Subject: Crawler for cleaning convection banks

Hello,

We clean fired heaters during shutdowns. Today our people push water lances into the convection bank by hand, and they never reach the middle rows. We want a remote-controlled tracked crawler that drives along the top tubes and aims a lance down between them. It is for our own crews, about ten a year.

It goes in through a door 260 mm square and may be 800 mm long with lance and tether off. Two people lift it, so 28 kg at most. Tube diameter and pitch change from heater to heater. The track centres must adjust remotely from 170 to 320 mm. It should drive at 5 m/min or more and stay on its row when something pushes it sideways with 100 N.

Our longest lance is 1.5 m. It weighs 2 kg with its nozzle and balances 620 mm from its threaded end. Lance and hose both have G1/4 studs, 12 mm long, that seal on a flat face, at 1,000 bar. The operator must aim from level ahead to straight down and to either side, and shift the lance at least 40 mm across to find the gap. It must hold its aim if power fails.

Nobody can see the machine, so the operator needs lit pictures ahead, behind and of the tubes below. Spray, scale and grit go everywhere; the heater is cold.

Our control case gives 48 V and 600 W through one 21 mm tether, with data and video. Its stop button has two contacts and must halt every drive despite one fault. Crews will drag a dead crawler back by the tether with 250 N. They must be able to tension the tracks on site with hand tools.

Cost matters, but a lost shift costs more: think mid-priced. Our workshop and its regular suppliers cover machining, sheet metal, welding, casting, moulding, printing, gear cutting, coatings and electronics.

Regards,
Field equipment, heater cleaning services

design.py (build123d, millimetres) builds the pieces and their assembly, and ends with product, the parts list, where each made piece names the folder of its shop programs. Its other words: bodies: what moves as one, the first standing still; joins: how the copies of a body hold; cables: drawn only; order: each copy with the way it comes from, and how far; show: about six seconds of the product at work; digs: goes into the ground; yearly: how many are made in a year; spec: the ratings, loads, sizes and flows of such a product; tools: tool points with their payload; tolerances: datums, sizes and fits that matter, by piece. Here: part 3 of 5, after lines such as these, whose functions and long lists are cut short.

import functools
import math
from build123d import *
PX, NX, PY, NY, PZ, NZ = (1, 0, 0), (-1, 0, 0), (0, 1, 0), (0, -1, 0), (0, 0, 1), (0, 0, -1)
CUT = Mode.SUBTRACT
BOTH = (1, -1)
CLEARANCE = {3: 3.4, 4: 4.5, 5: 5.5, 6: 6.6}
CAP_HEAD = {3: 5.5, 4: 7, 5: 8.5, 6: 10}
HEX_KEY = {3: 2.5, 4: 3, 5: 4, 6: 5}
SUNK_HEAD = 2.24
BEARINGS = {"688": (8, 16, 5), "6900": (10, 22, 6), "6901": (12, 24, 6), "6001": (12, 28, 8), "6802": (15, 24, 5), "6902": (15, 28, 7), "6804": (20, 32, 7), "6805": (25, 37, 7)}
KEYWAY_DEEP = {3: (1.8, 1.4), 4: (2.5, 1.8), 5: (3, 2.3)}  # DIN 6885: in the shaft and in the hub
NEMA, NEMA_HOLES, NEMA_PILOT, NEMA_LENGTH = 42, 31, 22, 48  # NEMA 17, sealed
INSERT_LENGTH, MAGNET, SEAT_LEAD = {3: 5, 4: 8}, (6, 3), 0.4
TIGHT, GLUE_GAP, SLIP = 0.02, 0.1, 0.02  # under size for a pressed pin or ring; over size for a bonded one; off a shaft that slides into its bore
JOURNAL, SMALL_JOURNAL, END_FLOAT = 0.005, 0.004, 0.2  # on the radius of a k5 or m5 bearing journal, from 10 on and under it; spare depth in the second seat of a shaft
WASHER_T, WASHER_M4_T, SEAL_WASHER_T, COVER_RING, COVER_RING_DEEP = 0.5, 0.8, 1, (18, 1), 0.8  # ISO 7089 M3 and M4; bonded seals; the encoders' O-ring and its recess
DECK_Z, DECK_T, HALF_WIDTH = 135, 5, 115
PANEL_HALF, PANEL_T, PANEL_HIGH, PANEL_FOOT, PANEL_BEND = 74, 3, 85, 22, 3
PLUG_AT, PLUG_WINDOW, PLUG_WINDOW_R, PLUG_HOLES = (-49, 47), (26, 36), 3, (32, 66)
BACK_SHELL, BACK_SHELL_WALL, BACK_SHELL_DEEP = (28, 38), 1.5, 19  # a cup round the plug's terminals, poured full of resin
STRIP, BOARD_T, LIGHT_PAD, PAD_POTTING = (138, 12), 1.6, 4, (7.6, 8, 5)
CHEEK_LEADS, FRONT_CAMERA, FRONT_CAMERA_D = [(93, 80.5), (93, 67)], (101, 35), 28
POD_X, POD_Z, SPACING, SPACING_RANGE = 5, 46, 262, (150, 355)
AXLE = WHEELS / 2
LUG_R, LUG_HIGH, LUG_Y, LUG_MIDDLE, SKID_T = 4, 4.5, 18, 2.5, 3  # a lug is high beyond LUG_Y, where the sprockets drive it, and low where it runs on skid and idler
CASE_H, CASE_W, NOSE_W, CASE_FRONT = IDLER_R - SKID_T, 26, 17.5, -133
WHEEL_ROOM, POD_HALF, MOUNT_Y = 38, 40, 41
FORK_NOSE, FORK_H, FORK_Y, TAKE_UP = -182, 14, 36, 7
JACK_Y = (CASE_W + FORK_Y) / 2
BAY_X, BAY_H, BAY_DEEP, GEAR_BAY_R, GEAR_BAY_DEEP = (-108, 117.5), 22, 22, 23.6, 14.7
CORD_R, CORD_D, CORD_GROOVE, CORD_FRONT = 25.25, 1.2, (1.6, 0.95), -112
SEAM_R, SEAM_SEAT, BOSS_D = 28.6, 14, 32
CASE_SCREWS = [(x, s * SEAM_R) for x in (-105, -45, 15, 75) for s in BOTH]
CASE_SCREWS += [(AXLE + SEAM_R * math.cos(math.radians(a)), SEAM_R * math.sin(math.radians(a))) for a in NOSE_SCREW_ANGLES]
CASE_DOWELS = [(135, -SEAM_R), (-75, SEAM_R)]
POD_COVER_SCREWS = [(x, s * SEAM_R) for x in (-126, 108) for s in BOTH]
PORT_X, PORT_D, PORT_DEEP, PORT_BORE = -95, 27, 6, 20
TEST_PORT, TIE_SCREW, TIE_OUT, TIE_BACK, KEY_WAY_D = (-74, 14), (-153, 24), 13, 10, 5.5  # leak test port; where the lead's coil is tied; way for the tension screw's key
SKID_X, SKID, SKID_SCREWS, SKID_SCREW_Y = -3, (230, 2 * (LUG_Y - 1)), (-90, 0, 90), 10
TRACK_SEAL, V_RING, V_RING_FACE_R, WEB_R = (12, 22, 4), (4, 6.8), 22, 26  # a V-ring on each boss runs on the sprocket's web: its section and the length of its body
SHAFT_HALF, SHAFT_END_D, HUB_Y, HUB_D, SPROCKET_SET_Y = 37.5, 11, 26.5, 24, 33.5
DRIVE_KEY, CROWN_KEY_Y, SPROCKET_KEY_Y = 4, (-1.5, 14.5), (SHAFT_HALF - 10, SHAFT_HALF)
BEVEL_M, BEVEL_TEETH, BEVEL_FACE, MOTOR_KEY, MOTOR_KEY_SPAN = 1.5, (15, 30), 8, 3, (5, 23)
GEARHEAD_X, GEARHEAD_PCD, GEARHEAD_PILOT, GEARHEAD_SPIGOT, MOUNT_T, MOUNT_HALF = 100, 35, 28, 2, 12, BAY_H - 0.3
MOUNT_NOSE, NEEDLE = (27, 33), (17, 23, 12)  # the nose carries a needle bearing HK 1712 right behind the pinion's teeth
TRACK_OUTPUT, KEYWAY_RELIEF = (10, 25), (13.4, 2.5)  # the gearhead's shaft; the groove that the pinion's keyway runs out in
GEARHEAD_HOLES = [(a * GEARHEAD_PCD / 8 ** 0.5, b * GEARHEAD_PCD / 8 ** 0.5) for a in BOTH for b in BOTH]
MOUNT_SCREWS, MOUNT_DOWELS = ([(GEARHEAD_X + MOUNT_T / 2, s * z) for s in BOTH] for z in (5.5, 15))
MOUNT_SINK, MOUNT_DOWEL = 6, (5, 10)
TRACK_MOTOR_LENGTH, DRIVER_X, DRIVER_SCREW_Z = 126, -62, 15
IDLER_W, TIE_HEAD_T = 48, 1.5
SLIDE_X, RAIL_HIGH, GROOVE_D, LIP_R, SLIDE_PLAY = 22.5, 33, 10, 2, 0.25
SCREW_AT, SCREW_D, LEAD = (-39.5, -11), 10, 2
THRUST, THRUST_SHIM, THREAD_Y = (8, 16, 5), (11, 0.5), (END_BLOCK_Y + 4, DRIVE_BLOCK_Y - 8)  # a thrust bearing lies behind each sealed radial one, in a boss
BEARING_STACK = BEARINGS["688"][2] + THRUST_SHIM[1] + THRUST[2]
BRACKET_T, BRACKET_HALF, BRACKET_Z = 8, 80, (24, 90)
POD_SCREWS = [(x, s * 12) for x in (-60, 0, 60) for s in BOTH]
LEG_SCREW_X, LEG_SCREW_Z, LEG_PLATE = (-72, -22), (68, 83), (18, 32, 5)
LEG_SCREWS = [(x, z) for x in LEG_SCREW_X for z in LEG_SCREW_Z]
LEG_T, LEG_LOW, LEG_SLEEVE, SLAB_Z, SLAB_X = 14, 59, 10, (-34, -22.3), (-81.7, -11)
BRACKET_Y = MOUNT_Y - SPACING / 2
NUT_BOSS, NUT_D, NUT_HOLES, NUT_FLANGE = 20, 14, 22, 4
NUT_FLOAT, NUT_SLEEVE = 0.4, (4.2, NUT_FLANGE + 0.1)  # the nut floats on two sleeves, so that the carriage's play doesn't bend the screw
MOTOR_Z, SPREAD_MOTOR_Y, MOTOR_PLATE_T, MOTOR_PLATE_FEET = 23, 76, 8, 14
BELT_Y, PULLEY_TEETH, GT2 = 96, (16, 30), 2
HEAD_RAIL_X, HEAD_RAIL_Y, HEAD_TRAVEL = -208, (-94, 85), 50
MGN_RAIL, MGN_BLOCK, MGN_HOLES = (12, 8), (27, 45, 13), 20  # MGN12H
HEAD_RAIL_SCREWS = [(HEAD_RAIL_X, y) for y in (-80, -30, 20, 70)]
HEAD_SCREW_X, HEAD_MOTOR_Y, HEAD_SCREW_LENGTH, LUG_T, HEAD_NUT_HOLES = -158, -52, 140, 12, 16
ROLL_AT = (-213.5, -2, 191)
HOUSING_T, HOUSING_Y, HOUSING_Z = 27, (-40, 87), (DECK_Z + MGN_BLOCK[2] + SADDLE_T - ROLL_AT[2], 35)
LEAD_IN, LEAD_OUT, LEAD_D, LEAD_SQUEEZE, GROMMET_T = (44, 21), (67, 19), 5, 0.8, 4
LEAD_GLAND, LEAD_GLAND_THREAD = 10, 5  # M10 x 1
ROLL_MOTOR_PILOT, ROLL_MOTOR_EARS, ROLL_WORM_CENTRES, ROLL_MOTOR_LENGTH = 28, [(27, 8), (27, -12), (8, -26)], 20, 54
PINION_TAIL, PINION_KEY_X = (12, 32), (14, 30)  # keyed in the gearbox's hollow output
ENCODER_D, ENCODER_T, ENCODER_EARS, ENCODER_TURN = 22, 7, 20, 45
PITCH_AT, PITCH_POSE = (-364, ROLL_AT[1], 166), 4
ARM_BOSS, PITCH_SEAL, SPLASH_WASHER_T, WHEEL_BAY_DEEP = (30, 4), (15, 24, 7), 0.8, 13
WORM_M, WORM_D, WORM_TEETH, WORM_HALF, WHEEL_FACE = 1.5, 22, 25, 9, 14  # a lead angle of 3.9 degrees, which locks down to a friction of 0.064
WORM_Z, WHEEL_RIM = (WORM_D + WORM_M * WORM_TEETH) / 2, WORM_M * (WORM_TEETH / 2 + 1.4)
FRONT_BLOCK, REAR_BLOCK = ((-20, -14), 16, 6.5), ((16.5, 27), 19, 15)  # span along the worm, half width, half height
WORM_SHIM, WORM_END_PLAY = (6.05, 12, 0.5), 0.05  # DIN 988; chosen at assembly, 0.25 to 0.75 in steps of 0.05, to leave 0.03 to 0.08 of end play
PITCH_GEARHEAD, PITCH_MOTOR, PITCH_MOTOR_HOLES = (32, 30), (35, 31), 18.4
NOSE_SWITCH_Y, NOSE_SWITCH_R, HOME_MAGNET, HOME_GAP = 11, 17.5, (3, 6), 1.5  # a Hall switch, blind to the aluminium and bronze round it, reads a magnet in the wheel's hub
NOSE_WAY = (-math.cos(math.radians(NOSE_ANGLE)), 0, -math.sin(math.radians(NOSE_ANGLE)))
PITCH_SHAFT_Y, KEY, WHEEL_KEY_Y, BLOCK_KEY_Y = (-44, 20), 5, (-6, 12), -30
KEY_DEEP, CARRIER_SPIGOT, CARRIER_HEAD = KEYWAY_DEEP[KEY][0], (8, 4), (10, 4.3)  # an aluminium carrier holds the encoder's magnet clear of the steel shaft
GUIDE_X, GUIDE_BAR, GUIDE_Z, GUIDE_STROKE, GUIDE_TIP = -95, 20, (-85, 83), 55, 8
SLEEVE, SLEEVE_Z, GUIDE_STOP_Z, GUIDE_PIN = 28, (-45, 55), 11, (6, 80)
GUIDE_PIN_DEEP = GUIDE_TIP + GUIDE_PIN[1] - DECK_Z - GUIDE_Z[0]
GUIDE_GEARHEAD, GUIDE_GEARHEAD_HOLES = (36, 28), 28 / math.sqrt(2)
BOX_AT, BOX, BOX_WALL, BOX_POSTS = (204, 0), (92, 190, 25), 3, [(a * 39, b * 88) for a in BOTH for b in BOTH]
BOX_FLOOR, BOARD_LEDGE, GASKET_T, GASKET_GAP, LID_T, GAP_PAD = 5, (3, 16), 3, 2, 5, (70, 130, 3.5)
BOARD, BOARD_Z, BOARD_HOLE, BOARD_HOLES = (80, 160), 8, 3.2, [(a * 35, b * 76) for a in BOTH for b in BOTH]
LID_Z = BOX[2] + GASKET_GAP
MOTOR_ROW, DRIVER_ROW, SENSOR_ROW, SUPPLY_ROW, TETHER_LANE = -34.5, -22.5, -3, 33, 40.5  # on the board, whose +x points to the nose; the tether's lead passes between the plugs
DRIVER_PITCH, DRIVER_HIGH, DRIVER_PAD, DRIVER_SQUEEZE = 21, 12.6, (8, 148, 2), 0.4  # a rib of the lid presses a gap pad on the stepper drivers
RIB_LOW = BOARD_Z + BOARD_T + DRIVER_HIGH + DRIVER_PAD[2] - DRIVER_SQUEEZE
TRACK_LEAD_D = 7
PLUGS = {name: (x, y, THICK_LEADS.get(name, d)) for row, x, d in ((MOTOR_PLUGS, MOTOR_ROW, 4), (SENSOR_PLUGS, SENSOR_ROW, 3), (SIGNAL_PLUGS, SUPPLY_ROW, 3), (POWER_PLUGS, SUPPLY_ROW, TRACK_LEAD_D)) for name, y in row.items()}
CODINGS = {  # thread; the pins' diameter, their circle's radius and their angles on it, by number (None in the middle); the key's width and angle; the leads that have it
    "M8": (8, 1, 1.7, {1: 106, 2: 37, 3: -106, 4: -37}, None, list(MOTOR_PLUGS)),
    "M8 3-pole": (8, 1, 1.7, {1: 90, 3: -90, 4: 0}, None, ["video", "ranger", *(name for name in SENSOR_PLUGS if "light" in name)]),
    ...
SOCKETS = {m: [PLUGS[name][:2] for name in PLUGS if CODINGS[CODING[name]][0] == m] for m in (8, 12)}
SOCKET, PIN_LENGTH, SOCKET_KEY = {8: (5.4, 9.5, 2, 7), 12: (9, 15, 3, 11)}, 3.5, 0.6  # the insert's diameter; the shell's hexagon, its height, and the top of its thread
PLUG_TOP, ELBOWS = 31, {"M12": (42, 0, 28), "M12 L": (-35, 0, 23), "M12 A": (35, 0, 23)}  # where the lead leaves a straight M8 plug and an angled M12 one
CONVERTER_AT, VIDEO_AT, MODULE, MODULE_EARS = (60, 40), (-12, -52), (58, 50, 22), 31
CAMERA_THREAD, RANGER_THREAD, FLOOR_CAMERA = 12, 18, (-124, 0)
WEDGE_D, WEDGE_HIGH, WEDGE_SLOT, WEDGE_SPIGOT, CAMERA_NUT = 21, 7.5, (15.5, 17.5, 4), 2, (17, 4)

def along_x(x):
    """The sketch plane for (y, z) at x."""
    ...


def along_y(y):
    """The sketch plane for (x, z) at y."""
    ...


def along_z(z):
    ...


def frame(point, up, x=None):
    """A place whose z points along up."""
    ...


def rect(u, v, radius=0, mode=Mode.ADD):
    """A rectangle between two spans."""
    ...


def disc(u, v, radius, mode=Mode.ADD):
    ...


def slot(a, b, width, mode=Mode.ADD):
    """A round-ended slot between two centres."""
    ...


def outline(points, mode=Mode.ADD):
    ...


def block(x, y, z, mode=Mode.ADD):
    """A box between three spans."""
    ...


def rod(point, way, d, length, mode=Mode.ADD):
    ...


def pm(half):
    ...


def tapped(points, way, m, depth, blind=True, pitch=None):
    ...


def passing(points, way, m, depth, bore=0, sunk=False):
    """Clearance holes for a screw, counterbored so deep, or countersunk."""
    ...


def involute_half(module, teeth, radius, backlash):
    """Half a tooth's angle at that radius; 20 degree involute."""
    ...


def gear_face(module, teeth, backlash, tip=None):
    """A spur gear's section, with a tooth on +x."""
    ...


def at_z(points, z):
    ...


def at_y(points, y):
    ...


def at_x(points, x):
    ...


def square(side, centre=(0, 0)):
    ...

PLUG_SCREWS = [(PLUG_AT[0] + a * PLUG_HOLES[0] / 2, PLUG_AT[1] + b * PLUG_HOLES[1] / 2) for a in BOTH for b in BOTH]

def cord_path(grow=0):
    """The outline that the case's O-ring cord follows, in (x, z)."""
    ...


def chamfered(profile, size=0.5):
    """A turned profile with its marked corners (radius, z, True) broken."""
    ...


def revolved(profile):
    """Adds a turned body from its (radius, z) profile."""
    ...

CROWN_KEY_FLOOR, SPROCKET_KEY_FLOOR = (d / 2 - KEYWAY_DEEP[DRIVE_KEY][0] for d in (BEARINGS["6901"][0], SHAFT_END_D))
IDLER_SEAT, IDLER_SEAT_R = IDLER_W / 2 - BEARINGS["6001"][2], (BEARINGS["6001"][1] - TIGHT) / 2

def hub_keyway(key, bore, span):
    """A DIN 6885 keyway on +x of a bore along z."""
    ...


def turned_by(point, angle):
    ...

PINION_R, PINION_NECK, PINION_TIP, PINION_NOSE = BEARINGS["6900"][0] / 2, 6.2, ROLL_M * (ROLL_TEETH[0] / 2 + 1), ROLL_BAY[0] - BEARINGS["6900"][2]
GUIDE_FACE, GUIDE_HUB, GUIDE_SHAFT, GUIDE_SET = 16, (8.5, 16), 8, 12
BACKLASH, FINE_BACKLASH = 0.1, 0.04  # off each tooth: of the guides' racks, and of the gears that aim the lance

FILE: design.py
# Controller
def make_box():
    """Milled from solid, so that the board's heat passes through its floor into the deck."""
    x, y, high = BOX
    inside = pm(x / 2 - BOX_WALL), pm(y / 2 - BOX_WALL)
    with BuildPart() as box:
        with BuildSketch():
            RectangleRounded(x, y, 7)
        extrude(amount=high)
        with BuildSketch(along_z(BOARD_Z)):  # the corners stay, for the lid's screws
            rect(inside[0], pm(BOX_POSTS[0][1] - 6.5), 5.2)
            rect(pm(BOX_POSTS[0][0] - 6.5), inside[1], 5.2)
        extrude(amount=high, mode=CUT)
        with BuildSketch(along_z(BOX_FLOOR)):  # lands stay for the board's screws, and under the middle of its long edges
            for s in BOTH:
                rect(inside[0], (s * BOARD_LEDGE[1] / 2, s * (BOARD_HOLES[0][1] - 3.5)), 5.2)
            rect(pm(BOARD[0] / 2 - BOARD_LEDGE[0]), pm(BOARD_LEDGE[1]))
            rect(pm(BOARD_HOLES[0][0] - 3.5), inside[1], 5.2)
        extrude(amount=BOARD_Z - BOX_FLOOR, mode=CUT)
        for post in at_z(BOX_POSTS, high):
            rod(post, PZ, 7, GASKET_GAP)
        tapped(at_z(BOX_POSTS, high + GASKET_GAP), NZ, 4, 8.2)
        tapped(at_z(BOX_POSTS, 0), PZ, 4, 8.2)
        tapped(at_z(BOARD_HOLES, BOARD_Z), NZ, 3, 5.2)
    return box.part


def make_box_gasket():
    """A frame of closed-cell foam, squeezed by a third between the rim and the lid."""
    inside = pm(BOX[0] / 2 - BOX_WALL), pm(BOX[1] / 2 - BOX_WALL)
    with BuildPart() as gasket:
        with BuildSketch():
            RectangleRounded(*BOX[:2], 7)
            with Locations(BOX_POSTS):
                Circle(3.8, mode=CUT)
            rect(inside[0], pm(BOX_POSTS[0][1] - 6.5), 5.2, CUT)
            rect(pm(BOX_POSTS[0][0] - 6.5), inside[1], 5.2, CUT)
        extrude(amount=GASKET_T)
    return gasket.part


def make_box_lid():
    """Takes the sockets' shells, and the drivers' heat through its rib."""
    with BuildPart() as lid:
        with BuildSketch():
            RectangleRounded(*BOX[:2], 7)
        extrude(amount=LID_T)
        with BuildSketch():
            with Locations((DRIVER_ROW, 0)):
                RectangleRounded(*DRIVER_PAD[:2], 1)
        extrude(amount=RIB_LOW - LID_Z)
        for m, spots in SOCKETS.items():
            tapped(at_z(spots, LID_T), NZ, m, LID_T, False, pitch=1)
        passing(at_z(BOX_POSTS, LID_T), NZ, 4, LID_T)
    return lid.part


def make_controller_board():
    with BuildPart() as board:
        with BuildSketch():
            Rectangle(*BOARD)
            with Locations(BOARD_HOLES):
                Circle(BOARD_HOLE / 2, mode=CUT)
        extrude(amount=BOARD_T)
    return board.part


# Standard parts
def socket_screw(profile, key, top, deep):
    with BuildPart(mode=Mode.PRIVATE) as screw:
        revolved(chamfered(profile))
        with BuildSketch(along_z(top)):
            RegularPolygon(key / 2, 6, major_radius=False)
        extrude(amount=-deep, mode=CUT)
    return screw.part


@functools.cache
def cap_screw(m, length):
    head = CAP_HEAD[m] / 2
    return socket_screw([(0, -length), (m / 2, -length, 0.12 * m), (m / 2, 0), (head, 0), (head, m, 0.1 * m), (0, m)], HEX_KEY[m], m, 0.55 * m)


@functools.cache
def button_screw(m, length):
    head, high = 0.95 * m, 0.55 * m
    return socket_screw([(0, -length), (m / 2, -length, 0.12 * m), (m / 2, 0), (head, 0), (head, 0.15 * high), (0.75 * head, 0.65 * high), (0.42 * head, high), (0, high)], HEX_KEY.get(m - 1, 2), high, 0.6 * high)


@functools.cache
def sunk_screw(m, length):
    head = SUNK_HEAD * m / 2
    return socket_screw([(0, -length), (m / 2, -length, 0.1 * m), (m / 2, m / 2 - head), (head, 0), (0, 0)], HEX_KEY.get(m - 1, 2), 0, 0.44 * m)


@functools.cache
def set_screw(m, length):
    return socket_screw([(0, -length), (m / 2, -length, 0.12 * m), (m / 2, 0), (0, 0)], m / 2, 0, 0.45 * m)


@functools.cache
def ring(bore, outside, low, high, edge=0):
    """A plain ring or pin: bush, shim, insert, dowel, magnet."""
    broken = (edge,) if edge else ()
    with BuildPart(mode=Mode.PRIVATE) as part:
        revolved(chamfered([(bore / 2, low), (outside / 2, low, *broken), (outside / 2, high, *broken), (bore / 2, high)]))
    return part.part


def dowel(d, length):
    return ring(0, d, 0, length, 0.1 * d)


def o_ring(bore, cord):
    with BuildPart() as seal:
        Torus((bore + cord) / 2, cord / 2)
    return seal.part


def make_guide_pin():
    """ISO 8745: three grooves raise ridges on its upper half, which bite into the bar."""
    d, length = GUIDE_PIN
    with BuildPart() as pin:
        add(dowel(d, length))
        with BuildSketch(along_z(length - GUIDE_PIN_DEEP)):
            with PolarLocations(d / 2 - 0.4, 3):
                Circle(0.5)
        extrude(amount=GUIDE_PIN_DEEP - 3)
    return pin.part


def insert(m):
    return ring(m, m + 1, -INSERT_LENGTH[m], 0)


def inner_ring(size):
    bore, outside, wide = BEARINGS[size]
    r = round(bore + 0.32 * (outside - bore), 1) / 2
    with BuildPart() as race:
        revolved(chamfered([(bore / 2, 0, 0.3), (r, 0), (r, wide), (bore / 2, wide, 0.3)]))
    return race.part


def outer_ring(size):
    bore, outside, wide = BEARINGS[size]
    return ring(round(bore + 0.32 * (outside - bore), 1) + 0.6, outside, 0, wide, 0.3)


def seal_lip(shaft, outside, web, face):
    """One sprung lip, as fitted, from the shaft round its groove to the rubber rim, which is over size. Pressure on this side presses it on."""
    r, rim, out = shaft / 2, outside / 2, math.copysign(1, face - web)
    return [(r, face - 1.2 * out), (r, face - 0.5 * out), (r + 1.2, face - 0.5 * out), (r + 1.8, web), (rim - 1, web), (rim - 1, face), (rim + 0.1, face)]


def lip_seal(shaft, outside, wide):
    """DIN 3760 A; its open side is +z."""
    with BuildPart() as seal:
        revolved([(shaft / 2 + 1, 0), *seal_lip(shaft, outside, 1, wide), (outside / 2 + 0.1, 0)])
    return seal.part


def twin_seal(shaft, outside, wide):
    """Two sprung lips back to back in a DIN 3760 seat, with grease between them: one keeps the water out and one the grease in."""
    with BuildPart() as seal:
        revolved([(shaft / 2 + 0.9, wide / 2), *seal_lip(shaft, outside, wide / 2 + 0.5, wide), *seal_lip(shaft, outside, wide / 2 - 0.5, 0)[::-1]])
    return seal.part


def make_v_ring():
    """Stretched over its boss. The sprocket's web bends the lip back from 10.5 to 9; it is drawn a few tenths into the web."""
    r, (high, body), tip = BOSS_D / 2 - 0.5, V_RING, HUB_Y - NOSE_W + 0.4
    with BuildPart() as seal:
        revolved([(r, 0), (r + high / 2, 0), (r + high, body - 3.5), (r + high, body - 1.2), (r + 1.2, body - 1.2), (r + high + 0.5, tip - 0.5), (r + high + 0.2, tip), (r + high - 0.3, tip), (r, body)])
    return seal.part


def hexagon(across, low, high, bore=0):
    with BuildSketch(along_z(low), mode=Mode.PRIVATE) as section:
        RegularPolygon(across / 2, 6, major_radius=False)
        if bore:
            Circle(bore / 2, mode=CUT)
    extrude(section.sketch, high - low, PZ)


@functools.cache
def make_lock_nut():
    with BuildPart() as nut:
        hexagon(7, 0, 3.2, 4)
        revolved([(2, 3.2), (3.3, 3.2), (3.3, 4.4), (2.8, 5), (2, 5)])
    return nut.part


def make_gap_pad(size):
    """Drawn at its free thickness, about its middle."""
    with BuildPart() as pad:
        Box(*size)
    return pad.part


@functools.cache
def make_gland():
    with BuildPart() as gland:
        revolved([(3.5, -8), (6, -8), (6, 5.5), (8.4, 5.5), (8.4, 16), (6, 22), (3.5, 22)])
        hexagon(15, 0, 3.5, 7)
    return gland.part


def make_lead_gland():
    """Its cap squeezes a rubber insert onto the lead, which seals and clamps it."""
    r = LEAD_GLAND / 2
    with BuildPart() as gland:
        revolved(chamfered([(LEAD_D / 2, -LEAD_GLAND_THREAD), (r, -LEAD_GLAND_THREAD, 0.4), (r, 11), (6.2, 11), (6.2, 15, 2), (LEAD_D / 2, 15)]))
        hexagon(13, 0, 3, LEAD_D)
        hexagon(13, 5, 11, LEAD_D)
    return gland.part


def make_grommet(size, split=False):
    """Its bore is drawn free, under the lead's size. A split one is opened and laid round a lead that is already through its hole."""
    r, flange, bore = size[0] / 2, size[1] / 2, (LEAD_D - LEAD_SQUEEZE) / 2
    with BuildPart() as grommet:
        revolved(chamfered([(bore, -GROMMET_T - 1.5), (r, -GROMMET_T - 1.5), (r + 0.6, -GROMMET_T), (r + 0.1, -GROMMET_T), (r + 0.1, 0), (flange, 0), (flange, 1.5, 0.8), (bore, 1.5)]))
        if split:
            block((0, flange), pm(0.05), (-GROMMET_T - 1.5, 1.5), CUT)
    return grommet.part


def make_cable_tie():
    """Binds two turns of a track's lead, and its head is screwed to the pod's cover, which lies at y = TIE_OUT."""
    half = TRACK_LEAD_D / 2
    with BuildPart() as tie:
        with BuildSketch():
            slot((0, -half), (0, half), TRACK_LEAD_D + 2)
            rect((-half - 5, -half), pm(2.5))
            rect((-half - 12, -half), pm(0.5))
            rect(pm(2.5), (TRACK_LEAD_D, TIE_OUT))
            slot((0, -half), (0, half), TRACK_LEAD_D, CUT)
        extrude(amount=1.8, both=True)
        with BuildSketch(along_y(TIE_OUT)):
            slot((0, 0), (TIE_BACK, 0), 7)
            disc(TIE_BACK, 0, CLEARANCE[3] / 2, CUT)
        extrude(amount=TIE_HEAD_T, dir=NY)
    return tie.part


@functools.cache
def parallel_key(key, length, round_ends):
    """DIN 6885, square, along -z from its round end; its floor is at x = 0."""
    with BuildPart(mode=Mode.PRIVATE) as part:
        with BuildSketch(along_x(0)):
            slot((0, -key / 2), (0, key / 2 - length), key)
            if round_ends == 1:
                rect(pm(key / 2), (-key, -length))
        extrude(amount=key, dir=PX)
    return part.part


@functools.cache
def make_case_cord():
    with BuildSketch(along_y(CORD_GROOVE[1] / 2)) as path:
        cord_path()
    line = path.sketch.faces()[0].outer_wire()
    with BuildPart() as cord:
        with BuildSketch(Plane(origin=line @ 0, z_dir=line % 0)):
            Circle(CORD_D / 2)
        sweep(path=line)
    return cord.part


# Bought drives
def flatted(r, span):
    """A flat on +x of a shaft."""
    block((r - 0.5, r + 1), pm(r), span, CUT)


def rotor_room(d, deep):
    rod((0, 0, 20), NZ, d + 0.2, deep + 20.2, CUT)
    rod((0, 0, 4.1 - deep), NZ, d + 6.2, 4.3, CUT)


def rotor(d, deep, out):
    revolved(chamfered([(0, -deep), (d / 2 + 3, -deep), (d / 2 + 3, 4 - deep), (d / 2, 4 - deep), (d / 2, out, 0.4), (0, out)]))


def square_case(side, span, centre=(0, 0)):
    with BuildSketch(along_z(span[0]), mode=Mode.PRIVATE) as section:
        with Locations(centre):
            Rectangle(side, side)
        chamfer(section.vertices(), side / 10)
    extrude(section.sketch, span[1] - span[0], PZ)


STEPPER_LEAD = (0, NEMA / 2 + 2, 7 - NEMA_LENGTH)


@functools.cache
def make_stepper():
    with BuildPart() as motor:
        square_case(NEMA, (-NEMA_LENGTH, 0))
        rod((0, 0, 0), PZ, NEMA_PILOT, 2)
        rod(STEPPER_LEAD, NY, 8, 3)
        rotor_room(8, 20)
        for p in at_z(square(NEMA_HOLES), 0):
            rod(p, NZ, 3, 5, CUT)
    return motor.part


@functools.cache
def make_stepper_shaft():
    with BuildPart() as shaft:
        rotor(8, 20, 1.5)
        rod((0, 0, 1), PZ, 5, 23)
        flatted(2.5, (6, 24))
    return shaft.part


GUIDE_MOTOR_LEAD = (*STEPPER_LEAD[:2], STEPPER_LEAD[2] - GUIDE_GEARHEAD[1])


def make_guide_gearmotor():
    with BuildPart() as motor:
        square_case(NEMA, (-GUIDE_GEARHEAD[1] - NEMA_LENGTH, -GUIDE_GEARHEAD[1]))
        rod((0, 0, 0), NZ, *GUIDE_GEARHEAD)
        rod((0, 0, 0), PZ, NEMA_PILOT, 2)
        rod(GUIDE_MOTOR_LEAD, NY, 8, 3)
        rotor_room(GUIDE_SHAFT, 20)
        for p in at_z(square(GUIDE_GEARHEAD_HOLES), 0):
            rod(p, NZ, 3, 7, CUT)
    return motor.part


def make_guide_output():
    with BuildPart() as shaft:
        rotor(GUIDE_SHAFT, 20, 25)
        flatted(GUIDE_SHAFT / 2, (4, 25))
    return shaft.part


def make_head_screw():
    with BuildPart() as screw:
        rotor(8, 20, HEAD_SCREW_LENGTH)
    return screw.part


def make_head_nut():
    with BuildPart() as nut:
        revolved([(4, -11), (5.1, -11), (5.1, 0), (11, 0), (11, 3.5), (4, 3.5)])
        for s in BOTH:
            rod((s * HEAD_NUT_HOLES / 2, 0, 0), PZ, CLEARANCE[3], 3.5, CUT)
    return nut.part


PULLEY_W, PULLEY_BELT, PULLEY_SET = 16, 11.5, 3.5
SCREW_END = BELT_Y + PULLEY_BELT


@functools.cache
def make_spread_screw():
    start, r = THREAD_Y[0] - BEARING_STACK, BEARINGS["688"][0] / 2 + SMALL_JOURNAL
    with BuildPart() as screw:
        revolved(chamfered([(0, start), (r, start, 0.4), (r, THREAD_Y[0]), (SCREW_D / 2, THREAD_Y[0]), (SCREW_D / 2, THREAD_Y[1]), (r, THREAD_Y[1]), (r, SCREW_END, 0.4), (0, SCREW_END)]))
        flatted(4, (SCREW_END - 8, SCREW_END))
    return screw.part


@functools.cache
def make_spread_nut():
    with BuildPart() as nut:
        with BuildSketch():
            SlotCenterToCenter(NUT_HOLES - 5, NUT_D)
            with Locations([(s * NUT_HOLES / 2, 0) for s in BOTH]):
                Circle(NUT_SLEEVE[0] / 2 + NUT_FLOAT, mode=CUT)
        extrude(amount=NUT_FLANGE)
        rod((0, 0, 0), NZ, NUT_D, NUT_BOSS - 2)
        rod((0, 0, NUT_FLANGE), NZ, SCREW_D, NUT_BOSS + NUT_FLANGE, CUT)
    return nut.part


def pulley_r(teeth):
    return teeth * GT2 / (2 * math.pi) - 0.25


@functools.cache
def make_pulley(teeth, bore):
    r, flange = pulley_r(teeth), max(8, pulley_r(teeth) + 1.7)
    with BuildPart() as pulley:
        hub = [(8, 7), (flange, 7)] if flange > 8 else []
        revolved([(bore / 2, 0), (8, 0), *hub, (flange, 8), (r, 8), (r, 15), (flange, 15), (flange, PULLEY_W), (bore / 2, PULLEY_W)])
        with BuildSketch(along_z(8)):
            with PolarLocations(r - 0.2, teeth):
                Circle(0.55)
        extrude(amount=7, mode=CUT)
        rod((0, 0, PULLEY_SET), PX, 3, 9, CUT)
    return pulley.part


PULLEY_CENTRES = MOTOR_Z + DECK_T - SCREW_AT[1]


@functools.cache
def make_toothed_belt():
    """GT2, 6 wide; its teeth lie in the pulleys' grooves"""
    small, large = map(pulley_r, PULLEY_TEETH)
    lean = math.asin((large - small) / PULLEY_CENTRES)
    with BuildPart() as belt:
        for grow, mode in ((0.8, Mode.ADD), (0, CUT)):
            with BuildSketch(along_y(0)):
                ends = [(large + grow, 0), (small + grow, PULLEY_CENTRES)]
                outline([(s * r * math.cos(lean), z + r * math.sin(lean)) for s in BOTH for r, z in ends[::s]])
                for r, z in ends:
                    disc(0, z, r)
            extrude(amount=3, both=True, mode=mode)
    return belt.part


def bevel_gear(teeth, mate, bore, hub, key, keyway):
    """A straight bevel gear; the apex is the origin, and a tooth stands on +x. hub: the (radius, z) outline of its back and hub."""
    cone = math.atan2(teeth, mate)
    reach = BEVEL_M * math.hypot(teeth, mate) / 2
    virtual, small = teeth / math.cos(cone), 1 - BEVEL_FACE / reach
    spot = lambda height, across, k: Vector(reach * math.sin(cone) + height * math.cos(cone), across, reach * math.cos(cone) - height * math.sin(cone)) * k
    flank = []
    for height in (-1.6, -0.7, 0, 0.5, 1):
        r = BEVEL_M * (virtual / 2 + height)
        half = involute_half(BEVEL_M, virtual, r, 0.15)
        flank.append((r * math.cos(half) - BEVEL_M * virtual / 2, r * math.sin(half)))
    section = flank + [(h, -a) for h, a in flank[::-1]]
    tooth = Solid.make_loft([Wire.make_polygon([spot(h, a, k) for h, a in section]) for k in (small + 0.002, 0.998)], ruled=True)
    rim = [spot(height * BEVEL_M, 0, k) for height, k in ((-2.6, small), (-1.25, small), (-1.25, 1), (-2, 1))]
    with BuildPart(mode=Mode.PRIVATE) as gear:
        revolved(hub([(p.X, p.Z) for p in rim], bore / 2))
        add([tooth.rotate(Axis.Z, 360 * k / teeth) for k in range(teeth)])
        hub_keyway(key, bore, keyway)
    return gear.part


@functools.cache
def make_bevel_pinion():
    """The teeth are cut on a solid head: bore and keyway end 8 behind them. Its long hub is ground: the needles run on it, and its end, left soft like the bore, stands in a ball bearing."""
    bore, _, wide = BEARINGS["6802"]
    end, floor = AXLE - GEARHEAD_X - GEARHEAD_SPIGOT, AXLE - GEARHEAD_X - TRACK_OUTPUT[1] - 1
    race, journal, relief, run_out = (NEEDLE[0] - SLIP) / 2, bore / 2 + JOURNAL, KEYWAY_RELIEF[0] / 2, floor + KEYWAY_RELIEF[1]
    hub = lambda rim, r: chamfered([(0, rim[1][1]), *rim[1:3], (race, rim[2][1] + 0.6), (race, end - wide), (journal, end - wide), (journal, end, 0.4), (r, end, 0.4),
                                    (r, run_out), (relief, run_out), (relief, floor, 0.8), (0, floor)])
    return bevel_gear(*BEVEL_TEETH, TRACK_OUTPUT[0], hub, MOTOR_KEY, (run_out, end))


@functools.cache
def make_crown_wheel():
    return bevel_gear(*BEVEL_TEETH[::-1], 12, lambda rim, r: [(r, -2), (10, -2), (10, rim[0][1]), *rim, (rim[3][0], GEAR_BAY_DEEP - 0.5), (8.1, GEAR_BAY_DEEP - 0.5), (8.1, GEAR_BAY_DEEP), (r, GEAR_BAY_DEEP)], DRIVE_KEY, pm(GEAR_BAY_DEEP))


@functools.cache
def make_track_gearmotor():
    with BuildPart() as motor:
        revolved(chamfered([(0, -TRACK_MOTOR_LENGTH), (20, -TRACK_MOTOR_LENGTH, 1), (20, -70), (21, -70, True), (21, 0, True), (GEARHEAD_PILOT / 2, 0), (GEARHEAD_PILOT / 2, GEARHEAD_SPIGOT), (10.3, GEARHEAD_SPIGOT), (10.3, 1), (0, 1)]))
        rotor_room(10, 20)
        for p in at_z(GEARHEAD_HOLES, 0):
            rod(p, NZ, 4, 9, CUT)
    return motor.part


@functools.cache
def make_track_output():
    with BuildPart() as shaft:
        rotor(TRACK_OUTPUT[0] - SLIP, 20, TRACK_OUTPUT[1])
        add(parallel_key(MOTOR_KEY, MOTOR_KEY_SPAN[1] - MOTOR_KEY_SPAN[0], 2).moved(Pos(TRACK_OUTPUT[0] / 2 - KEYWAY_DEEP[MOTOR_KEY][0], 0, MOTOR_KEY_SPAN[1])))
    return shaft.part


def eared_module(size, ears, ear_t, hole_d):
    """A potted module with two screw ears along y."""
    x, y, high = size
    with BuildPart(mode=Mode.PRIVATE) as module:
        with BuildSketch():
            RectangleRounded(x, y, 3)
        extrude(amount=high)
        with BuildSketch():
            slot((0, -ears), (0, ears), 2 * hole_d)
            with Locations([(0, s * ears) for s in BOTH]):
                Circle(hole_d / 2, mode=CUT)
        extrude(amount=ear_t)
    return module.part


DRIVER, MODULE_EAR_T = (40, 22, 12), 3


@functools.cache
def make_track_driver():
    return eared_module(DRIVER, DRIVER_SCREW_Z, 2, CLEARANCE[3])


@functools.cache
def make_module():
    return eared_module(MODULE, MODULE_EARS, MODULE_EAR_T, CLEARANCE[4])


POD_LEAD = (-18, 0, 7)


@functools.cache
def make_pod_connector():
    with BuildPart() as connector:
        with BuildSketch():
            rect((-10, 10), pm(10), 4)
        extrude(amount=13)
        rod(POD_LEAD, PX, 11, 9)
        rod((0, 0, 0), NZ, 12, 17)
    return connector.part


ROLL_MOTOR_LEAD, ROLL_OUTPUT = (8 - NEMA / 2 - ROLL_MOTOR_LENGTH, ROLL_WORM_CENTRES, 53), (PINION_TAIL[0] - HOUSING_T, 45)


def make_roll_gearmotor():
    """Stepper with a worm gearhead; the output points to -z."""
    with BuildPart() as motor:
        with BuildSketch():
            RectangleRounded(38, 38, 4)
            for ear in ROLL_MOTOR_EARS:
                slot((ear[0] * 0.5, ear[1] * 0.5), ear, 9)
            with Locations(ROLL_MOTOR_EARS):
                Circle(CLEARANCE[4] / 2, mode=CUT)
        extrude(amount=6)
        rod((0, 0, 9), NZ, ROLL_MOTOR_PILOT, 9 - ROLL_OUTPUT[0])
        with BuildSketch(along_z(9)):
            rect(pm(NEMA / 2), (-ROLL_WORM_CENTRES, ROLL_WORM_CENTRES + NEMA / 2), 4)
        extrude(amount=NEMA)
        with BuildSketch(along_x(-NEMA / 2)) as section:
            with Locations((ROLL_WORM_CENTRES, 9 + NEMA / 2)):
                Rectangle(NEMA, NEMA)
            chamfer(section.vertices(), NEMA / 10)
        extrude(amount=ROLL_MOTOR_LENGTH, dir=NX)
        rod(ROLL_MOTOR_LEAD, NZ, 8, 3)
        rod((0, 0, ROLL_OUTPUT[0]), PZ, 15.1, ROLL_OUTPUT[1] - ROLL_OUTPUT[0] + 0.1, CUT)
        rod((0, 0, 23.9), PZ, 32.2, 12.2, CUT)
    return motor.part


def make_roll_output():
    """The gearbox's hollow shaft with its wheel, module 0.5."""
    low, high = ROLL_OUTPUT
    with BuildPart() as shaft:
        revolved(chamfered([(PINION_R, low, 0.3), (7.5, low), (7.5, 24), (16, 24), (16, 36), (7.5, 36), (7.5, high), (PINION_R, high)]))
        hub_keyway(MOTOR_KEY, 2 * PINION_R, ROLL_OUTPUT)
    return shaft.part


def make_pitch_gearmotor():
    with BuildPart() as motor:
        rod((0, 0, 0), NZ, *PITCH_GEARHEAD)
        square_case(PITCH_MOTOR[0], (-PITCH_GEARHEAD[1] - PITCH_MOTOR[1], -PITCH_GEARHEAD[1]))
        rod((0, 0, 0), PZ, 12, 2)
        rotor_room(6, 15)
        for p in at_z(square(PITCH_MOTOR_HOLES), 0):
            rod(p, NZ, 3, 7, CUT)
    return motor.part


def make_pitch_output():
    with BuildPart() as shaft:
        rotor(6, 15, 13)
        flatted(3, (2.2, 13))
    return shaft.part


WORM_LEAD = math.pi * WORM_M
WORM_COLLAR, WORM_SHOULDER = REAR_BLOCK[0][0] - 5.5, WORM_END_PLAY + WORM_SHIM[2] - WORM_HALF


def make_worm():
    r, flank = WORM_D / 2, math.tan(math.radians(20))
    half = lambda at: (WORM_LEAD / 2 + FINE_BACKLASH) / 2 + (at - r) * flank
    low, high, end = r - 1.25 * WORM_M, r + 1.2 * WORM_M, REAR_BLOCK[0][1] - 2.5
    section = Face(Wire.make_polygon([(low, 0, -half(low)), (high, 0, -half(high)), (high, 0, half(high)), (low, 0, half(low))]))
    turn = Solid.sweep(section, Wire([Edge.make_helix(WORM_LEAD, WORM_LEAD, r)]), is_frenet=True)
    with BuildPart() as worm:
        rod((0, 0, WORM_SHOULDER), PZ, WORM_D + 2 * WORM_M, WORM_HALF - WORM_SHOULDER)
        for k in range(-3, 3):
            add(turn.moved(Pos(0, 0, k * WORM_LEAD)), mode=CUT)
        revolved(chamfered([(0, FRONT_BLOCK[0][0] + 0.5), (2.98, FRONT_BLOCK[0][0] + 0.5, 0.4), (2.98, WORM_SHOULDER), (6.2, WORM_SHOULDER), (6.2, WORM_COLLAR), (4.98, WORM_COLLAR), (4.98, end, 0.4), (0, end)]))
        with BuildSketch(along_z(end)):  # D socket for the gearhead's shaft
            Circle(3)
            rect((2.5, 4), pm(3), mode=CUT)
        extrude(amount=-11, mode=CUT)
    return worm.part


HOME_WAY, HOME_Y, HOME_FLOOR = (NOSE_WAY[0], -NOSE_WAY[2], 0), 10, NOSE_SWITCH_R - HOME_GAP - HOME_MAGNET[1]
HOME_SEAT = (HOME_WAY[0] * HOME_FLOOR, HOME_WAY[1] * HOME_FLOOR, HOME_Y)


def make_worm_wheel():
    """Throated, and hobbed to wrap its worm, which it meets along lines; the flanks are drawn as helices"""
    twist = math.degrees(WHEEL_FACE * (WORM_M / WORM_D) / (WORM_M * WORM_TEETH / 2))
    face = gear_face(WORM_M, WORM_TEETH, FINE_BACKLASH, WHEEL_RIM).moved(Location((0, 0, -WHEEL_FACE / 2), (0, 0, -twist / 2)))
    with BuildPart() as wheel:
        add(Solid.extrude_linear_with_rotation(face, (0, 0, -WHEEL_FACE / 2), (0, 0, WHEEL_FACE), twist))
        Torus(WORM_Z, WORM_D / 2 - WORM_M, mode=CUT)
        revolved([(0, 0), (13, 0), (13, WHEEL_BAY_DEEP - 0.5), (9.5, WHEEL_BAY_DEEP - 0.5), (9.5, WHEEL_BAY_DEEP), (0, WHEEL_BAY_DEEP)])
        rod((0, 0, -WHEEL_FACE), PZ, 15, 30, CUT)
        hub_keyway(KEY, 15, pm(WHEEL_BAY_DEEP))
        rod(HOME_SEAT, HOME_WAY, HOME_MAGNET[0] + GLUE_GAP, HOME_MAGNET[1], CUT)
    return wheel.part


def make_magnet_carrier():
    """The magnet lies flush in its head."""
    (spigot, deep), (head, high) = CARRIER_SPIGOT, CARRIER_HEAD
    with BuildPart() as carrier:
        revolved(chamfered([(0, 0.3 - deep), (spigot / 2, 0.3 - deep, 0.3), (spigot / 2, 0), (head / 2, 0), (head / 2, high, 0.3), (0, high)]))
    return carrier.part


def make_head_rail():
    wide, high = MGN_RAIL
    with BuildPart() as rail:
        with BuildSketch(along_y(HEAD_RAIL_Y[0])) as section:
            rect(pm(wide / 2), (0, high))
            chamfer(section.vertices().group_by(Axis.Y)[-1], 0.5)
            for s in BOTH:
                rect((s * (wide / 2 - 1), s * wide), (4.5, 6.5), mode=CUT)
        extrude(amount=HEAD_RAIL_Y[1] - HEAD_RAIL_Y[0], dir=PY)
        for _, y in HEAD_RAIL_SCREWS:
            rod((0, y, 0), PZ, 4, 6.5, CUT)
    return rail.part


@functools.cache
def make_head_block():
    wide, long, high = MGN_BLOCK
    with BuildPart() as runner:
        with BuildSketch(along_y(0)):
            rect(pm(wide / 2), (3, high))
            rect(pm(MGN_RAIL[0] / 2 + 0.03), (0, MGN_RAIL[1] + 0.03), mode=CUT)
            for s in BOTH:
                rect((s * (MGN_RAIL[0] / 2 - 0.9), s * (MGN_RAIL[0] / 2 + 1)), (4.53, 6.47))
        extrude(amount=long / 2, both=True)
        for p in at_z(square(MGN_HOLES), high):
            rod(p, NZ, 3, 4, CUT)
    return runner.part


# Bought sensors and plugs
ENCODER_LEAD, CAMERA_DEEP, RANGER_DEEP = (ENCODER_D / 2, 0, 4.5), 20, 22


@functools.cache
def make_encoder():
    with BuildPart() as encoder:
        with BuildSketch():
            slot((0, -ENCODER_EARS), (0, ENCODER_EARS), 9)
            with Locations([(0, s * ENCODER_EARS) for s in BOTH]):
                Circle(CLEARANCE[3] / 2, mode=CUT)
        extrude(amount=2.5)
        rod((0, 0, 0), PZ, ENCODER_D, ENCODER_T)
    return encoder.part


def barrel(thread, deep, head, high):
    """A threaded barrel with a hexagon and a recessed window."""
    with BuildPart(mode=Mode.PRIVATE) as body:
        revolved(chamfered([(0, -deep), (thread / 2, -deep, True), (thread / 2, 0), (head / 2 - 0.5, 0), (head / 2 - 0.5, high, True), (head / 2 - 2.5, high), (head / 2 - 3, high - 1.5), (0, high - 1.5)]))
        hexagon(head, 0, 4)
    return body.part


@functools.cache
def make_camera():
    """A ring of white LEDs round its lens lights what it sees."""
    head, high = 15, 10
    with BuildPart() as camera:
        add(barrel(CAMERA_THREAD, CAMERA_DEEP, head, high))
        with BuildSketch(along_z(high - 1.5)):
            Circle(2)
            with PolarLocations(3.4, 6):
                Circle(0.8)
        extrude(amount=0.6)
    return camera.part


def make_camera_nut():
    with BuildPart() as nut:
        hexagon(CAMERA_NUT[0], 0, CAMERA_NUT[1], CAMERA_THREAD)
    return nut.part


def make_front_camera():
    r = FRONT_CAMERA_D / 2
    with BuildPart() as camera:
        revolved(chamfered([(0, -CAMERA_DEEP), (CAMERA_THREAD / 2, -CAMERA_DEEP, True), (CAMERA_THREAD / 2, 0), (r, 0), (r, 9, 1.5), (r - 5, 9), (r - 6, 7), (4, 7), (3, 8), (0, 8)]))
    return camera.part


def make_ranger():
    return barrel(RANGER_THREAD, RANGER_DEEP, 22, 10)


def contacts(coding):
    """A connector's pins: their places by number."""
    _, _, radius, angles, *_ = CODINGS[coding]
    return {number: (0, 0) if angle is None else turned_by((radius, 0), angle) for number, angle in angles.items()}

def pins_and_key(coding, play=0, mode=Mode.ADD):
    """What a plug reaches into its socket with."""
    m, pin, *_, key, _ = CODINGS[coding]
    d, _, _, top = SOCKET[m]
    with BuildSketch(along_z(top), mode=Mode.PRIVATE) as face:
        with Locations(list(contacts(coding).values())):
            Circle(pin / 2)
        if key:
            with PolarLocations((d - SOCKET_KEY) / 2 - 0.15, 1, key[1]):
                Rectangle(SOCKET_KEY + 4 * play, key[0] + play)
    extrude(face.sketch, PIN_LENGTH + 5 * play, NZ, mode=mode)


def make_socket_insert(coding):
    """The keyed contact carrier of a two-part socket, soldered to the board; origin on the lid's top face."""
    d, _, _, top = SOCKET[CODINGS[coding][0]]
    with BuildPart() as carrier:
        revolved(chamfered([(0, BOARD_Z + BOARD_T - LID_Z - LID_T), (d / 2, BOARD_Z + BOARD_T - LID_Z - LID_T), (d / 2, top, 0.3), (0, top)]))
        pins_and_key(coding, 0.1, CUT)
    return carrier.part


def make_socket_shell(m):
    """Screws into the lid over the insert."""
    d, across, high, top = SOCKET[m]
    with BuildPart() as shell:
        revolved(chamfered([(d / 2 + 0.05, -LID_T, 0.3), (m / 2, -LID_T, 0.4), (m / 2, top, 0.4), (d / 2 + 0.05, top)]))
        hexagon(across, 0, high, m - 1)
    return shell.part


def make_straight_plug(coding):
    """M8, moulded on its lead, with a coupling nut."""
    _, _, low, top = SOCKET[8]
    with BuildPart() as plug:
        revolved(chamfered([(4, low + 1), (4.9, low + 1, 0.3), (4.9, 12, 0.3), (4, 12), (4, 13), (4.5, 13), (4.5, 24), (3.2, PLUG_TOP), (0, PLUG_TOP), (0, top), (4, top)]))
        pins_and_key(coding)
    return plug.part


def make_angled_plug(coding):
    """M12, moulded on its lead, with a coupling nut."""
    (_, across, low, top), (reach, _, axis) = SOCKET[12], ELBOWS[coding]
    with BuildPart() as plug:
        revolved(chamfered([(6, low + 1), (across / 2, low + 1, True), (across / 2, 15, True), (7, 15), (7, axis + 7, 2), (0, axis + 7), (0, top), (6, top)]))
        for d, short in ((12, 12), (10, 0)):
            rod((0, 0, axis), (reach, 0, 0), d, abs(reach) - short)
        pins_and_key(coding)
    return plug.part


def make_field_plug(coding):
    """M12 with screw terminals and a gland of its own. It is wired once its lead is through the deck, and comes off again."""
    (_, across, low, top), (reach, _, axis) = SOCKET[12], ELBOWS[coding]
    with BuildPart() as plug:
        revolved(chamfered([(6, low + 1), (across / 2 + 2, low + 1, True), (across / 2 + 2, 15, True), (8, 15), (8, 16), (10, 16), (10, axis + 10, 2), (0, axis + 10), (0, top), (6, top)]))
        for d, short in ((18, 12), (13, 0)):
            rod((0, 0, axis), PX, d, reach - short)
        with BuildSketch(along_x(reach - 10)):
            with Locations((0, axis)):
                RegularPolygon(8, 6, major_radius=False)
        extrude(amount=8, dir=PX)
        pins_and_key(coding)
    return plug.part


HOOD, HOOD_END, PLUG_BACK, PLUG_BODY, TETHER_D = (38, 41), 64, 12, (PLUG_WINDOW[0] - 1, PLUG_WINDOW[1] - 1), 21
PLUG_LEADS = {"tether": (-TETHER_LANE - PLUG_AT[0], 8, PLUGS["tether"][2]), "stop and bus": (4, 15, PLUGS["stop and bus"][2]), "video": (6, -7, 4)}  # their places on the plug's back, and their diameters
GUARD_END, GUARD_R, GUARD_SPIRAL, GUARD_TURNS, GUARD_TIE = 115, (14.5, 12.5), (38, 98), 6, 103


def make_tether_plug():
    """Rectangular connector: bulkhead housing with its locking lever, and the hood."""
    with BuildPart() as plug:
        with BuildSketch():
            RectangleRounded(44, 84, 3)
            with Locations([(y - PLUG_AT[0], z - PLUG_AT[1]) for y, z in PLUG_SCREWS]):
                Circle(CLEARANCE[3] / 2, mode=CUT)
        extrude(amount=4)
        with BuildSketch():
            RectangleRounded(*PLUG_BODY, PLUG_WINDOW_R)
        extrude(amount=-PLUG_BACK)
        with BuildSketch(along_z(4)):
            RectangleRounded(HOOD[0] - 3, HOOD[1] - 3, 2)
        extrude(amount=21)
        with BuildSketch(along_z(25)):
            RectangleRounded(*HOOD, 2)
        extrude(amount=HOOD_END - 25)
        block(pm(HOOD[0] / 2 + 2), (-6, 12), (9, 24))
        block(pm(13), (HOOD[1] / 2 - 0.6, HOOD[1]), (31, HOOD_END - 5), CUT)
        rod((0, 0, HOOD_END), NZ, 32, 12, CUT)  # M32 x 1.5
    return plug.part


def make_plug_potting():
    """Fills the back shell: it covers the terminals by 10 and grips the three leads' jackets"""
    with BuildPart() as resin:
        with BuildSketch(along_z(-PANEL_T)):
            RectangleRounded(*BACK_SHELL, PLUG_WINDOW_R)
        extrude(amount=-BACK_SHELL_DEEP)
        with BuildSketch():
            RectangleRounded(*PLUG_BODY, PLUG_WINDOW_R)
        extrude(amount=-PLUG_BACK, mode=CUT)
        for x, y, d in PLUG_LEADS.values():
            rod((x, y, -PLUG_BACK), NZ, d, BACK_SHELL_DEEP, CUT)
    return resin.part


def make_pad_potting(lead_from, lead_way):
    """Resin over a light board's two solder pads and the end of its lead's jacket; the board's back is z = 0"""
    with BuildPart() as resin:
        with BuildSketch():
            RectangleRounded(*PAD_POTTING[:2], 2)
        extrude(amount=PAD_POTTING[2])
        fillet(resin.faces().sort_by(Axis.Z)[-1].edges(), 1)
        rod(lead_from, lead_way, PLUGS["front light"][2], PAD_POTTING[0], CUT)
    return resin.part


def make_bend_guard():
    """M32 gland with a spiral bend guard."""
    (first, last), bore = GUARD_SPIRAL, TETHER_D / 2
    pitch = (last - first) / GUARD_TURNS
    gap = Face(Wire.make_polygon([(bore + 0.6, 0, -0.8), (GUARD_R[0] + 0.5, 0, -3), (GUARD_R[0] + 0.5, 0, 3), (bore + 0.6, 0, 0.8)]))
    turn = Solid.sweep(gap, Wire([Edge.make_helix(pitch, pitch, GUARD_R[1])]), is_frenet=True)
    with BuildPart() as guard:
        revolved(chamfered([(bore, -10), (16, -10), (16, 0), (GUARD_R[0], 0), (GUARD_R[0], first - 4), (GUARD_R[1], last - 4), (GUARD_R[1], GUARD_END, 0.8), (bore, GUARD_END)]))
        for k in range(GUARD_TURNS):
            add(turn.moved(Location((0, 0, first + k * pitch), (0, 0, 30))), mode=CUT)
        hexagon(33, 0, 9, TETHER_D)
        hexagon(31, 11, 29, TETHER_D)
    return guard.part


def make_guard_tie():
    """Draws the guard's end onto the tether's braid."""
    r = GUARD_R[1] - TIGHT
    with BuildPart() as tie:
        with BuildSketch():
            Circle(r + 1)
            rect(pm(2.5), (r, r + 4))
            rect((0, 6), (r + 2, r + 3))
            Circle(r, mode=CUT)
        extrude(amount=1.8, both=True)
    return tie.part


# Places, bodies and order of assembly
PLACES, BODIES, JOINS = {}, {"frame": []}, []
DECK = Pos(0, 0, DECK_Z)
ROLL, ARM = Pos(*ROLL_AT), Pos(*PITCH_AT)
LANCE = ARM * Rot(0, PITCH_POSE, 0)
SIDES = {"left": 1, "right": -1}
PODS = {side: Pos(POD_X, -s * SPACING / 2, POD_Z) * Rot(90 - 90 * s, 0, 0) for side, s in SIDES.items()}
SLIDES = {side: Pos(SLIDE_X, 0, DECK_Z - DECK_T) * Rot(0, 0, 90 - 90 * s) for side, s in SIDES.items()}
GUIDES = {end: Pos(SLIDE_X + s * (GUIDE_X - SLIDE_X), 0, DECK_Z) * Rot(0, 0, 90 - 90 * s) for end, s in (("front", 1), ("rear", -1))}


def point(base, p):
    return [round(v, 3) for v in (base * Pos(*p)).position]


def way(base, v):
    return [round(a - b, 4) for a, b in zip((base * Pos(*v)).position, base.position)]


def place(name, body, *places):
    """Adds copies of a piece to a body, and gives their names."""
    first = len(PLACES.setdefault(name, [])) + 1
    PLACES[name] += places
    names = [f"{name}-{first + k}" for k in range(len(places))]
    BODIES.setdefault(body, []).extend(names)
    return names


def copies(name, piece):
    return [where * piece for where in PLACES[name]]


def place_of(copy):
    name, _, number = copy.rpartition("-")
    return PLACES[name][int(number) - 1]


def put(copies, side=None, travel=40):
    """One step; without a side the copies come along their own z."""
    return {"put": copies, "from": list(side or way(place_of(copies[0]), PZ)), "travel": travel}


def first(copies):
    return {"put": copies}


def group(name, steps, side, travel):
    return [{"group": name, "steps": steps}, {"put": ["@" + name], "from": list(side), "travel": travel}]


def screws(name, body, base, points, up, travel=25):
    return put(place(name, body, *(base * frame(p, up) for p in points)), travel=travel)


def joined(copies, other, how):
    JOINS.extend([copy, other[0], how] for copy in copies)
    return copies


def poured(name, where, *onto):
    """Resin that is poured in place, and bonds to what it wets."""
    resin = place(name, "frame", where)
    for piece in onto:
        joined(resin, piece, "glue")
    return {"put": resin, "in_place": "poured"}


def inserts(name, body, base, points, up, piece):
    # knurled inserts, melted in with a hot tip rather than pressed cold
    return put(joined(place(name, body, *(base * frame(p, up) for p in points)), piece, "press"), travel=12)


def bearing(size, where, housing_body, shaft_body, housing=None, shaft=None, how="press"):
    """The two rings of a ball bearing. The ring that turns is pressed, and the other slides into its place or is bonded there."""
    outer, inner = place(f"Bearing {size} outer", housing_body, where), place(f"Bearing {size} inner", shaft_body, where)
    return (joined(outer, housing, how) if housing else outer) + (joined(inner, shaft, "press") if shaft else inner)


def keyed(name, body, where, shaft, travel=8):
    """A parallel key, pressed into its shaft from +x of where."""
    return put(joined(place(name, body, where), shaft, "press"), way(where, PX), travel)


TIES = {side: Pos(*point(pod, (TIE_SCREW[0] - TIE_BACK, POD_HALF + TIE_OUT, TIE_SCREW[1]))) * Rot(90 + 90 * SIDES[side], 0, 0) for side, pod in PODS.items()}


def pod_steps(side):
    pod, fixed, wheel, idler, motor = PODS[side], f"{side} pod", f"{side} sprockets", f"{side} idler", f"{side} track motor"
    inward, outward, rear, front = (way(pod, v) for v in (PY, NY, PX, NX))
    inner, outer = place("Case inner half", fixed, pod), place("Case outer half", fixed, pod)
    cases = {1: inner, -1: outer}
    drive, idle = pod * frame((AXLE, 0, 0), PY), pod * frame((-AXLE, 0, 0), PY)
    face, apex = pod * frame((GEARHEAD_X, 0, 0), PX), pod * frame((AXLE, 0, 0), NX, NY)
    shaft, crown = place("Drive shaft", wheel, drive), place("Crown wheel", wheel, drive)
    mount, output, pinion = place("Gearhead mount", fixed, pod * Pos(GEARHEAD_X, 0, 0)), place("Track gearmotor shaft", motor, face * Rot(0, 0, 180)), place("Bevel pinion", motor, apex)
    halves = {s: [first(case), put(joined(place("Track seal", fixed, pod * frame((AXLE, s * (CASE_W - TRACK_SEAL[2]), 0), (0, s, 0))), case, "press"), travel=10)] for s, case in cases.items()}  # their lips face the water
    cross = [first(shaft), keyed("Crown key", wheel, drive * Pos(CROWN_KEY_FLOOR, 0, CROWN_KEY_Y[1]), shaft), put(joined(crown, shaft, "press"), inward, 45),
             *[put(bearing("6901", pod * frame((AXLE, s * GEAR_BAY_DEEP, 0), (0, s, 0)), fixed, wheel, shaft=shaft), travel=25) for s in BOTH]]
    steps = halves[1] + [
        put(joined(place("Case dowel", fixed, *(pod * frame((x, 5, z), NY) for x, z in CASE_DOWELS)), inner, "press"), travel=12),
        put(joined(place("Mount dowel", fixed, *(pod * frame(p, NY) for p in at_y(MOUNT_DOWELS, BAY_DEEP + MOUNT_DOWEL[1] / 2))), inner, "press"), travel=30),
        put(place("Pod connector", fixed, pod * frame((PORT_X, MOUNT_Y, 0), PY))),
        put(place("Track driver", fixed, pod * frame((DRIVER_X, BAY_DEEP, 0), NY))),
        screws("Driver screw", fixed, pod, [(DRIVER_X, BAY_DEEP - 2, s * DRIVER_SCREW_Z) for s in BOTH], NY),
        *group(f"{side} cross shaft", cross, outward, 70),
        *group(f"{side} gearmotor", [
            first(mount), put(joined(place("Needle bearing", fixed, face * Pos(0, 0, MOUNT_NOSE[1] - NEEDLE[2])), mount, "press"), rear, 15), put(pinion, rear),
            put(bearing("6802", face * Pos(0, 0, GEARHEAD_SPIGOT), fixed, motor, shaft=pinion), front, 12), put(place("Track gearmotor", fixed, face) + output, front, 30),
            screws("Gearhead screw", fixed, pod, at_x(GEARHEAD_HOLES, GEARHEAD_X + MOUNT_T), PX, 55)], outward, 50),
        screws("Seal washer M4", fixed, pod, at_y(MOUNT_SCREWS, MOUNT_Y - MOUNT_SINK), PY, 12), screws("Mount screw", fixed, pod, at_y(MOUNT_SCREWS, MOUNT_Y - MOUNT_SINK + SEAL_WASHER_T), PY),
        put(place("Case cord", fixed, pod), outward, 10)]  # the bevel gears get 15 g of NLGI 2 gear grease; a bead of sealant round the mount shuts them off from motor and driver
    steps += group(f"{side} outer half", halves[-1] + [put(joined(place("Port plug", fixed, pod * frame((PORT_X, PORT_DEEP - POD_HALF, 0), NY)), outer, "glue"), travel=10)], outward, 45)
    steps += [screws("Case screw", fixed, pod, at_y(CASE_SCREWS, SEAM_SEAT), PY, 35),  # then the case is leak tested under 0.3 bar of vacuum
              screws("Seal washer M6", fixed, pod, at_y([TEST_PORT], MOUNT_Y), PY, 4), screws("Test port screw", fixed, pod, at_y([TEST_PORT], MOUNT_Y + SEAL_WASHER_T), PY)]
    for s in BOTH:
        hub = pod * frame((AXLE, 0, 0), (0, s, 0))
        steps += [put(joined(place("V-ring", fixed, hub * Pos(0, 0, NOSE_W)), cases[s], "press"), travel=25),  # it keeps jet and grit off the seal; the room between the two is packed with waterproof grease
                  put(place("Sprocket key", wheel, hub * frame((SPROCKET_KEY_FLOOR, 0, SPROCKET_KEY_Y[0]), NZ)), way(hub, PX), 8), put(place("Sprocket", wheel, hub), travel=25),
                  screws("Set screw M4x5", wheel, hub, [(SPROCKET_KEY_FLOOR + DRIVE_KEY + 5, 0, SPROCKET_SET_Y)], PX, 10)]
    drum, axle, belt = place("Idler", idler, idle), place("Idler axle", fixed, idle), place("Track belt", fixed, pod)
    idling = [first(drum)]
    for s in BOTH:
        end = pod * frame((-AXLE, s * IDLER_SEAT, 0), (0, s, 0))
        idling += [put(bearing("6001", end, idler, fixed, drum), travel=12), put(place("Idler shim", fixed, end * Pos(0, 0, IDLER_W / 2 - IDLER_SEAT)), travel=5)]
    steps += group(f"{side} idler", idling, front, 70) + [put(axle, inward, 80)]
    for s in BOTH:
        skid = pod * frame((SKID_X, 0, s * CASE_H), (0, 0, s), (s, 0, 0))
        steps += [put(place("Skid", fixed, skid), travel=10), screws("Skid screw", fixed, skid, [(x, SKID_SCREW_Y, SKID_T) for x in SKID_SCREWS], PZ)]
    steps += [*group(f"{side} belt", [first(joined(place("Belt cords", fixed, pod), belt, "overmould")), {"put": belt, "in_place": "poured"}], outward, 70),  # slid on from the side before it is tensioned
              screws("Tension screw", fixed, pod, [(FORK_NOSE, s * JACK_Y, 0) for s in BOTH], NX, 35),
              put(place("Pod cover outer", fixed, pod * Pos(0, -CASE_W, 0)), outward, 20), put(place("Pod cover inner", fixed, pod * Pos(0, CASE_W, 0)), inward, 35),
              screws("Pod cover screw", fixed, pod, at_y(POD_COVER_SCREWS, POD_HALF - 4.5), PY, 80),
              put(place("Cable tie", fixed, TIES[side]), inward, 10), screws("Tie screw", fixed, pod, at_y([TIE_SCREW], POD_HALF + TIE_HEAD_T), PY, 12)]
    slide, under, leg = SLIDES[side], DECK_Z - DECK_T, BRACKET_Y + BRACKET_T + LEG_T
    plates = place("Leg plate", fixed, *(slide * frame((x, leg, sum(LEG_SCREW_Z) / 2 - under), PY) for x in LEG_SCREW_X))
    steps += [put(place("Pod bracket", fixed, slide * frame((0, BRACKET_Y + BRACKET_T, -under), NY)), inward, 20),
              screws("Bracket screw", fixed, slide, [(x, BRACKET_Y + BRACKET_T, POD_Z + z - under) for x, z in POD_SCREWS], PY)]
    return group(f"{side} pod", steps, outward, 80) + [put(plates, travel=6), screws("Leg screw", fixed, slide, [(x, leg + LEG_PLATE[2], z - under) for x, z in LEG_SCREWS], PY, 30)]
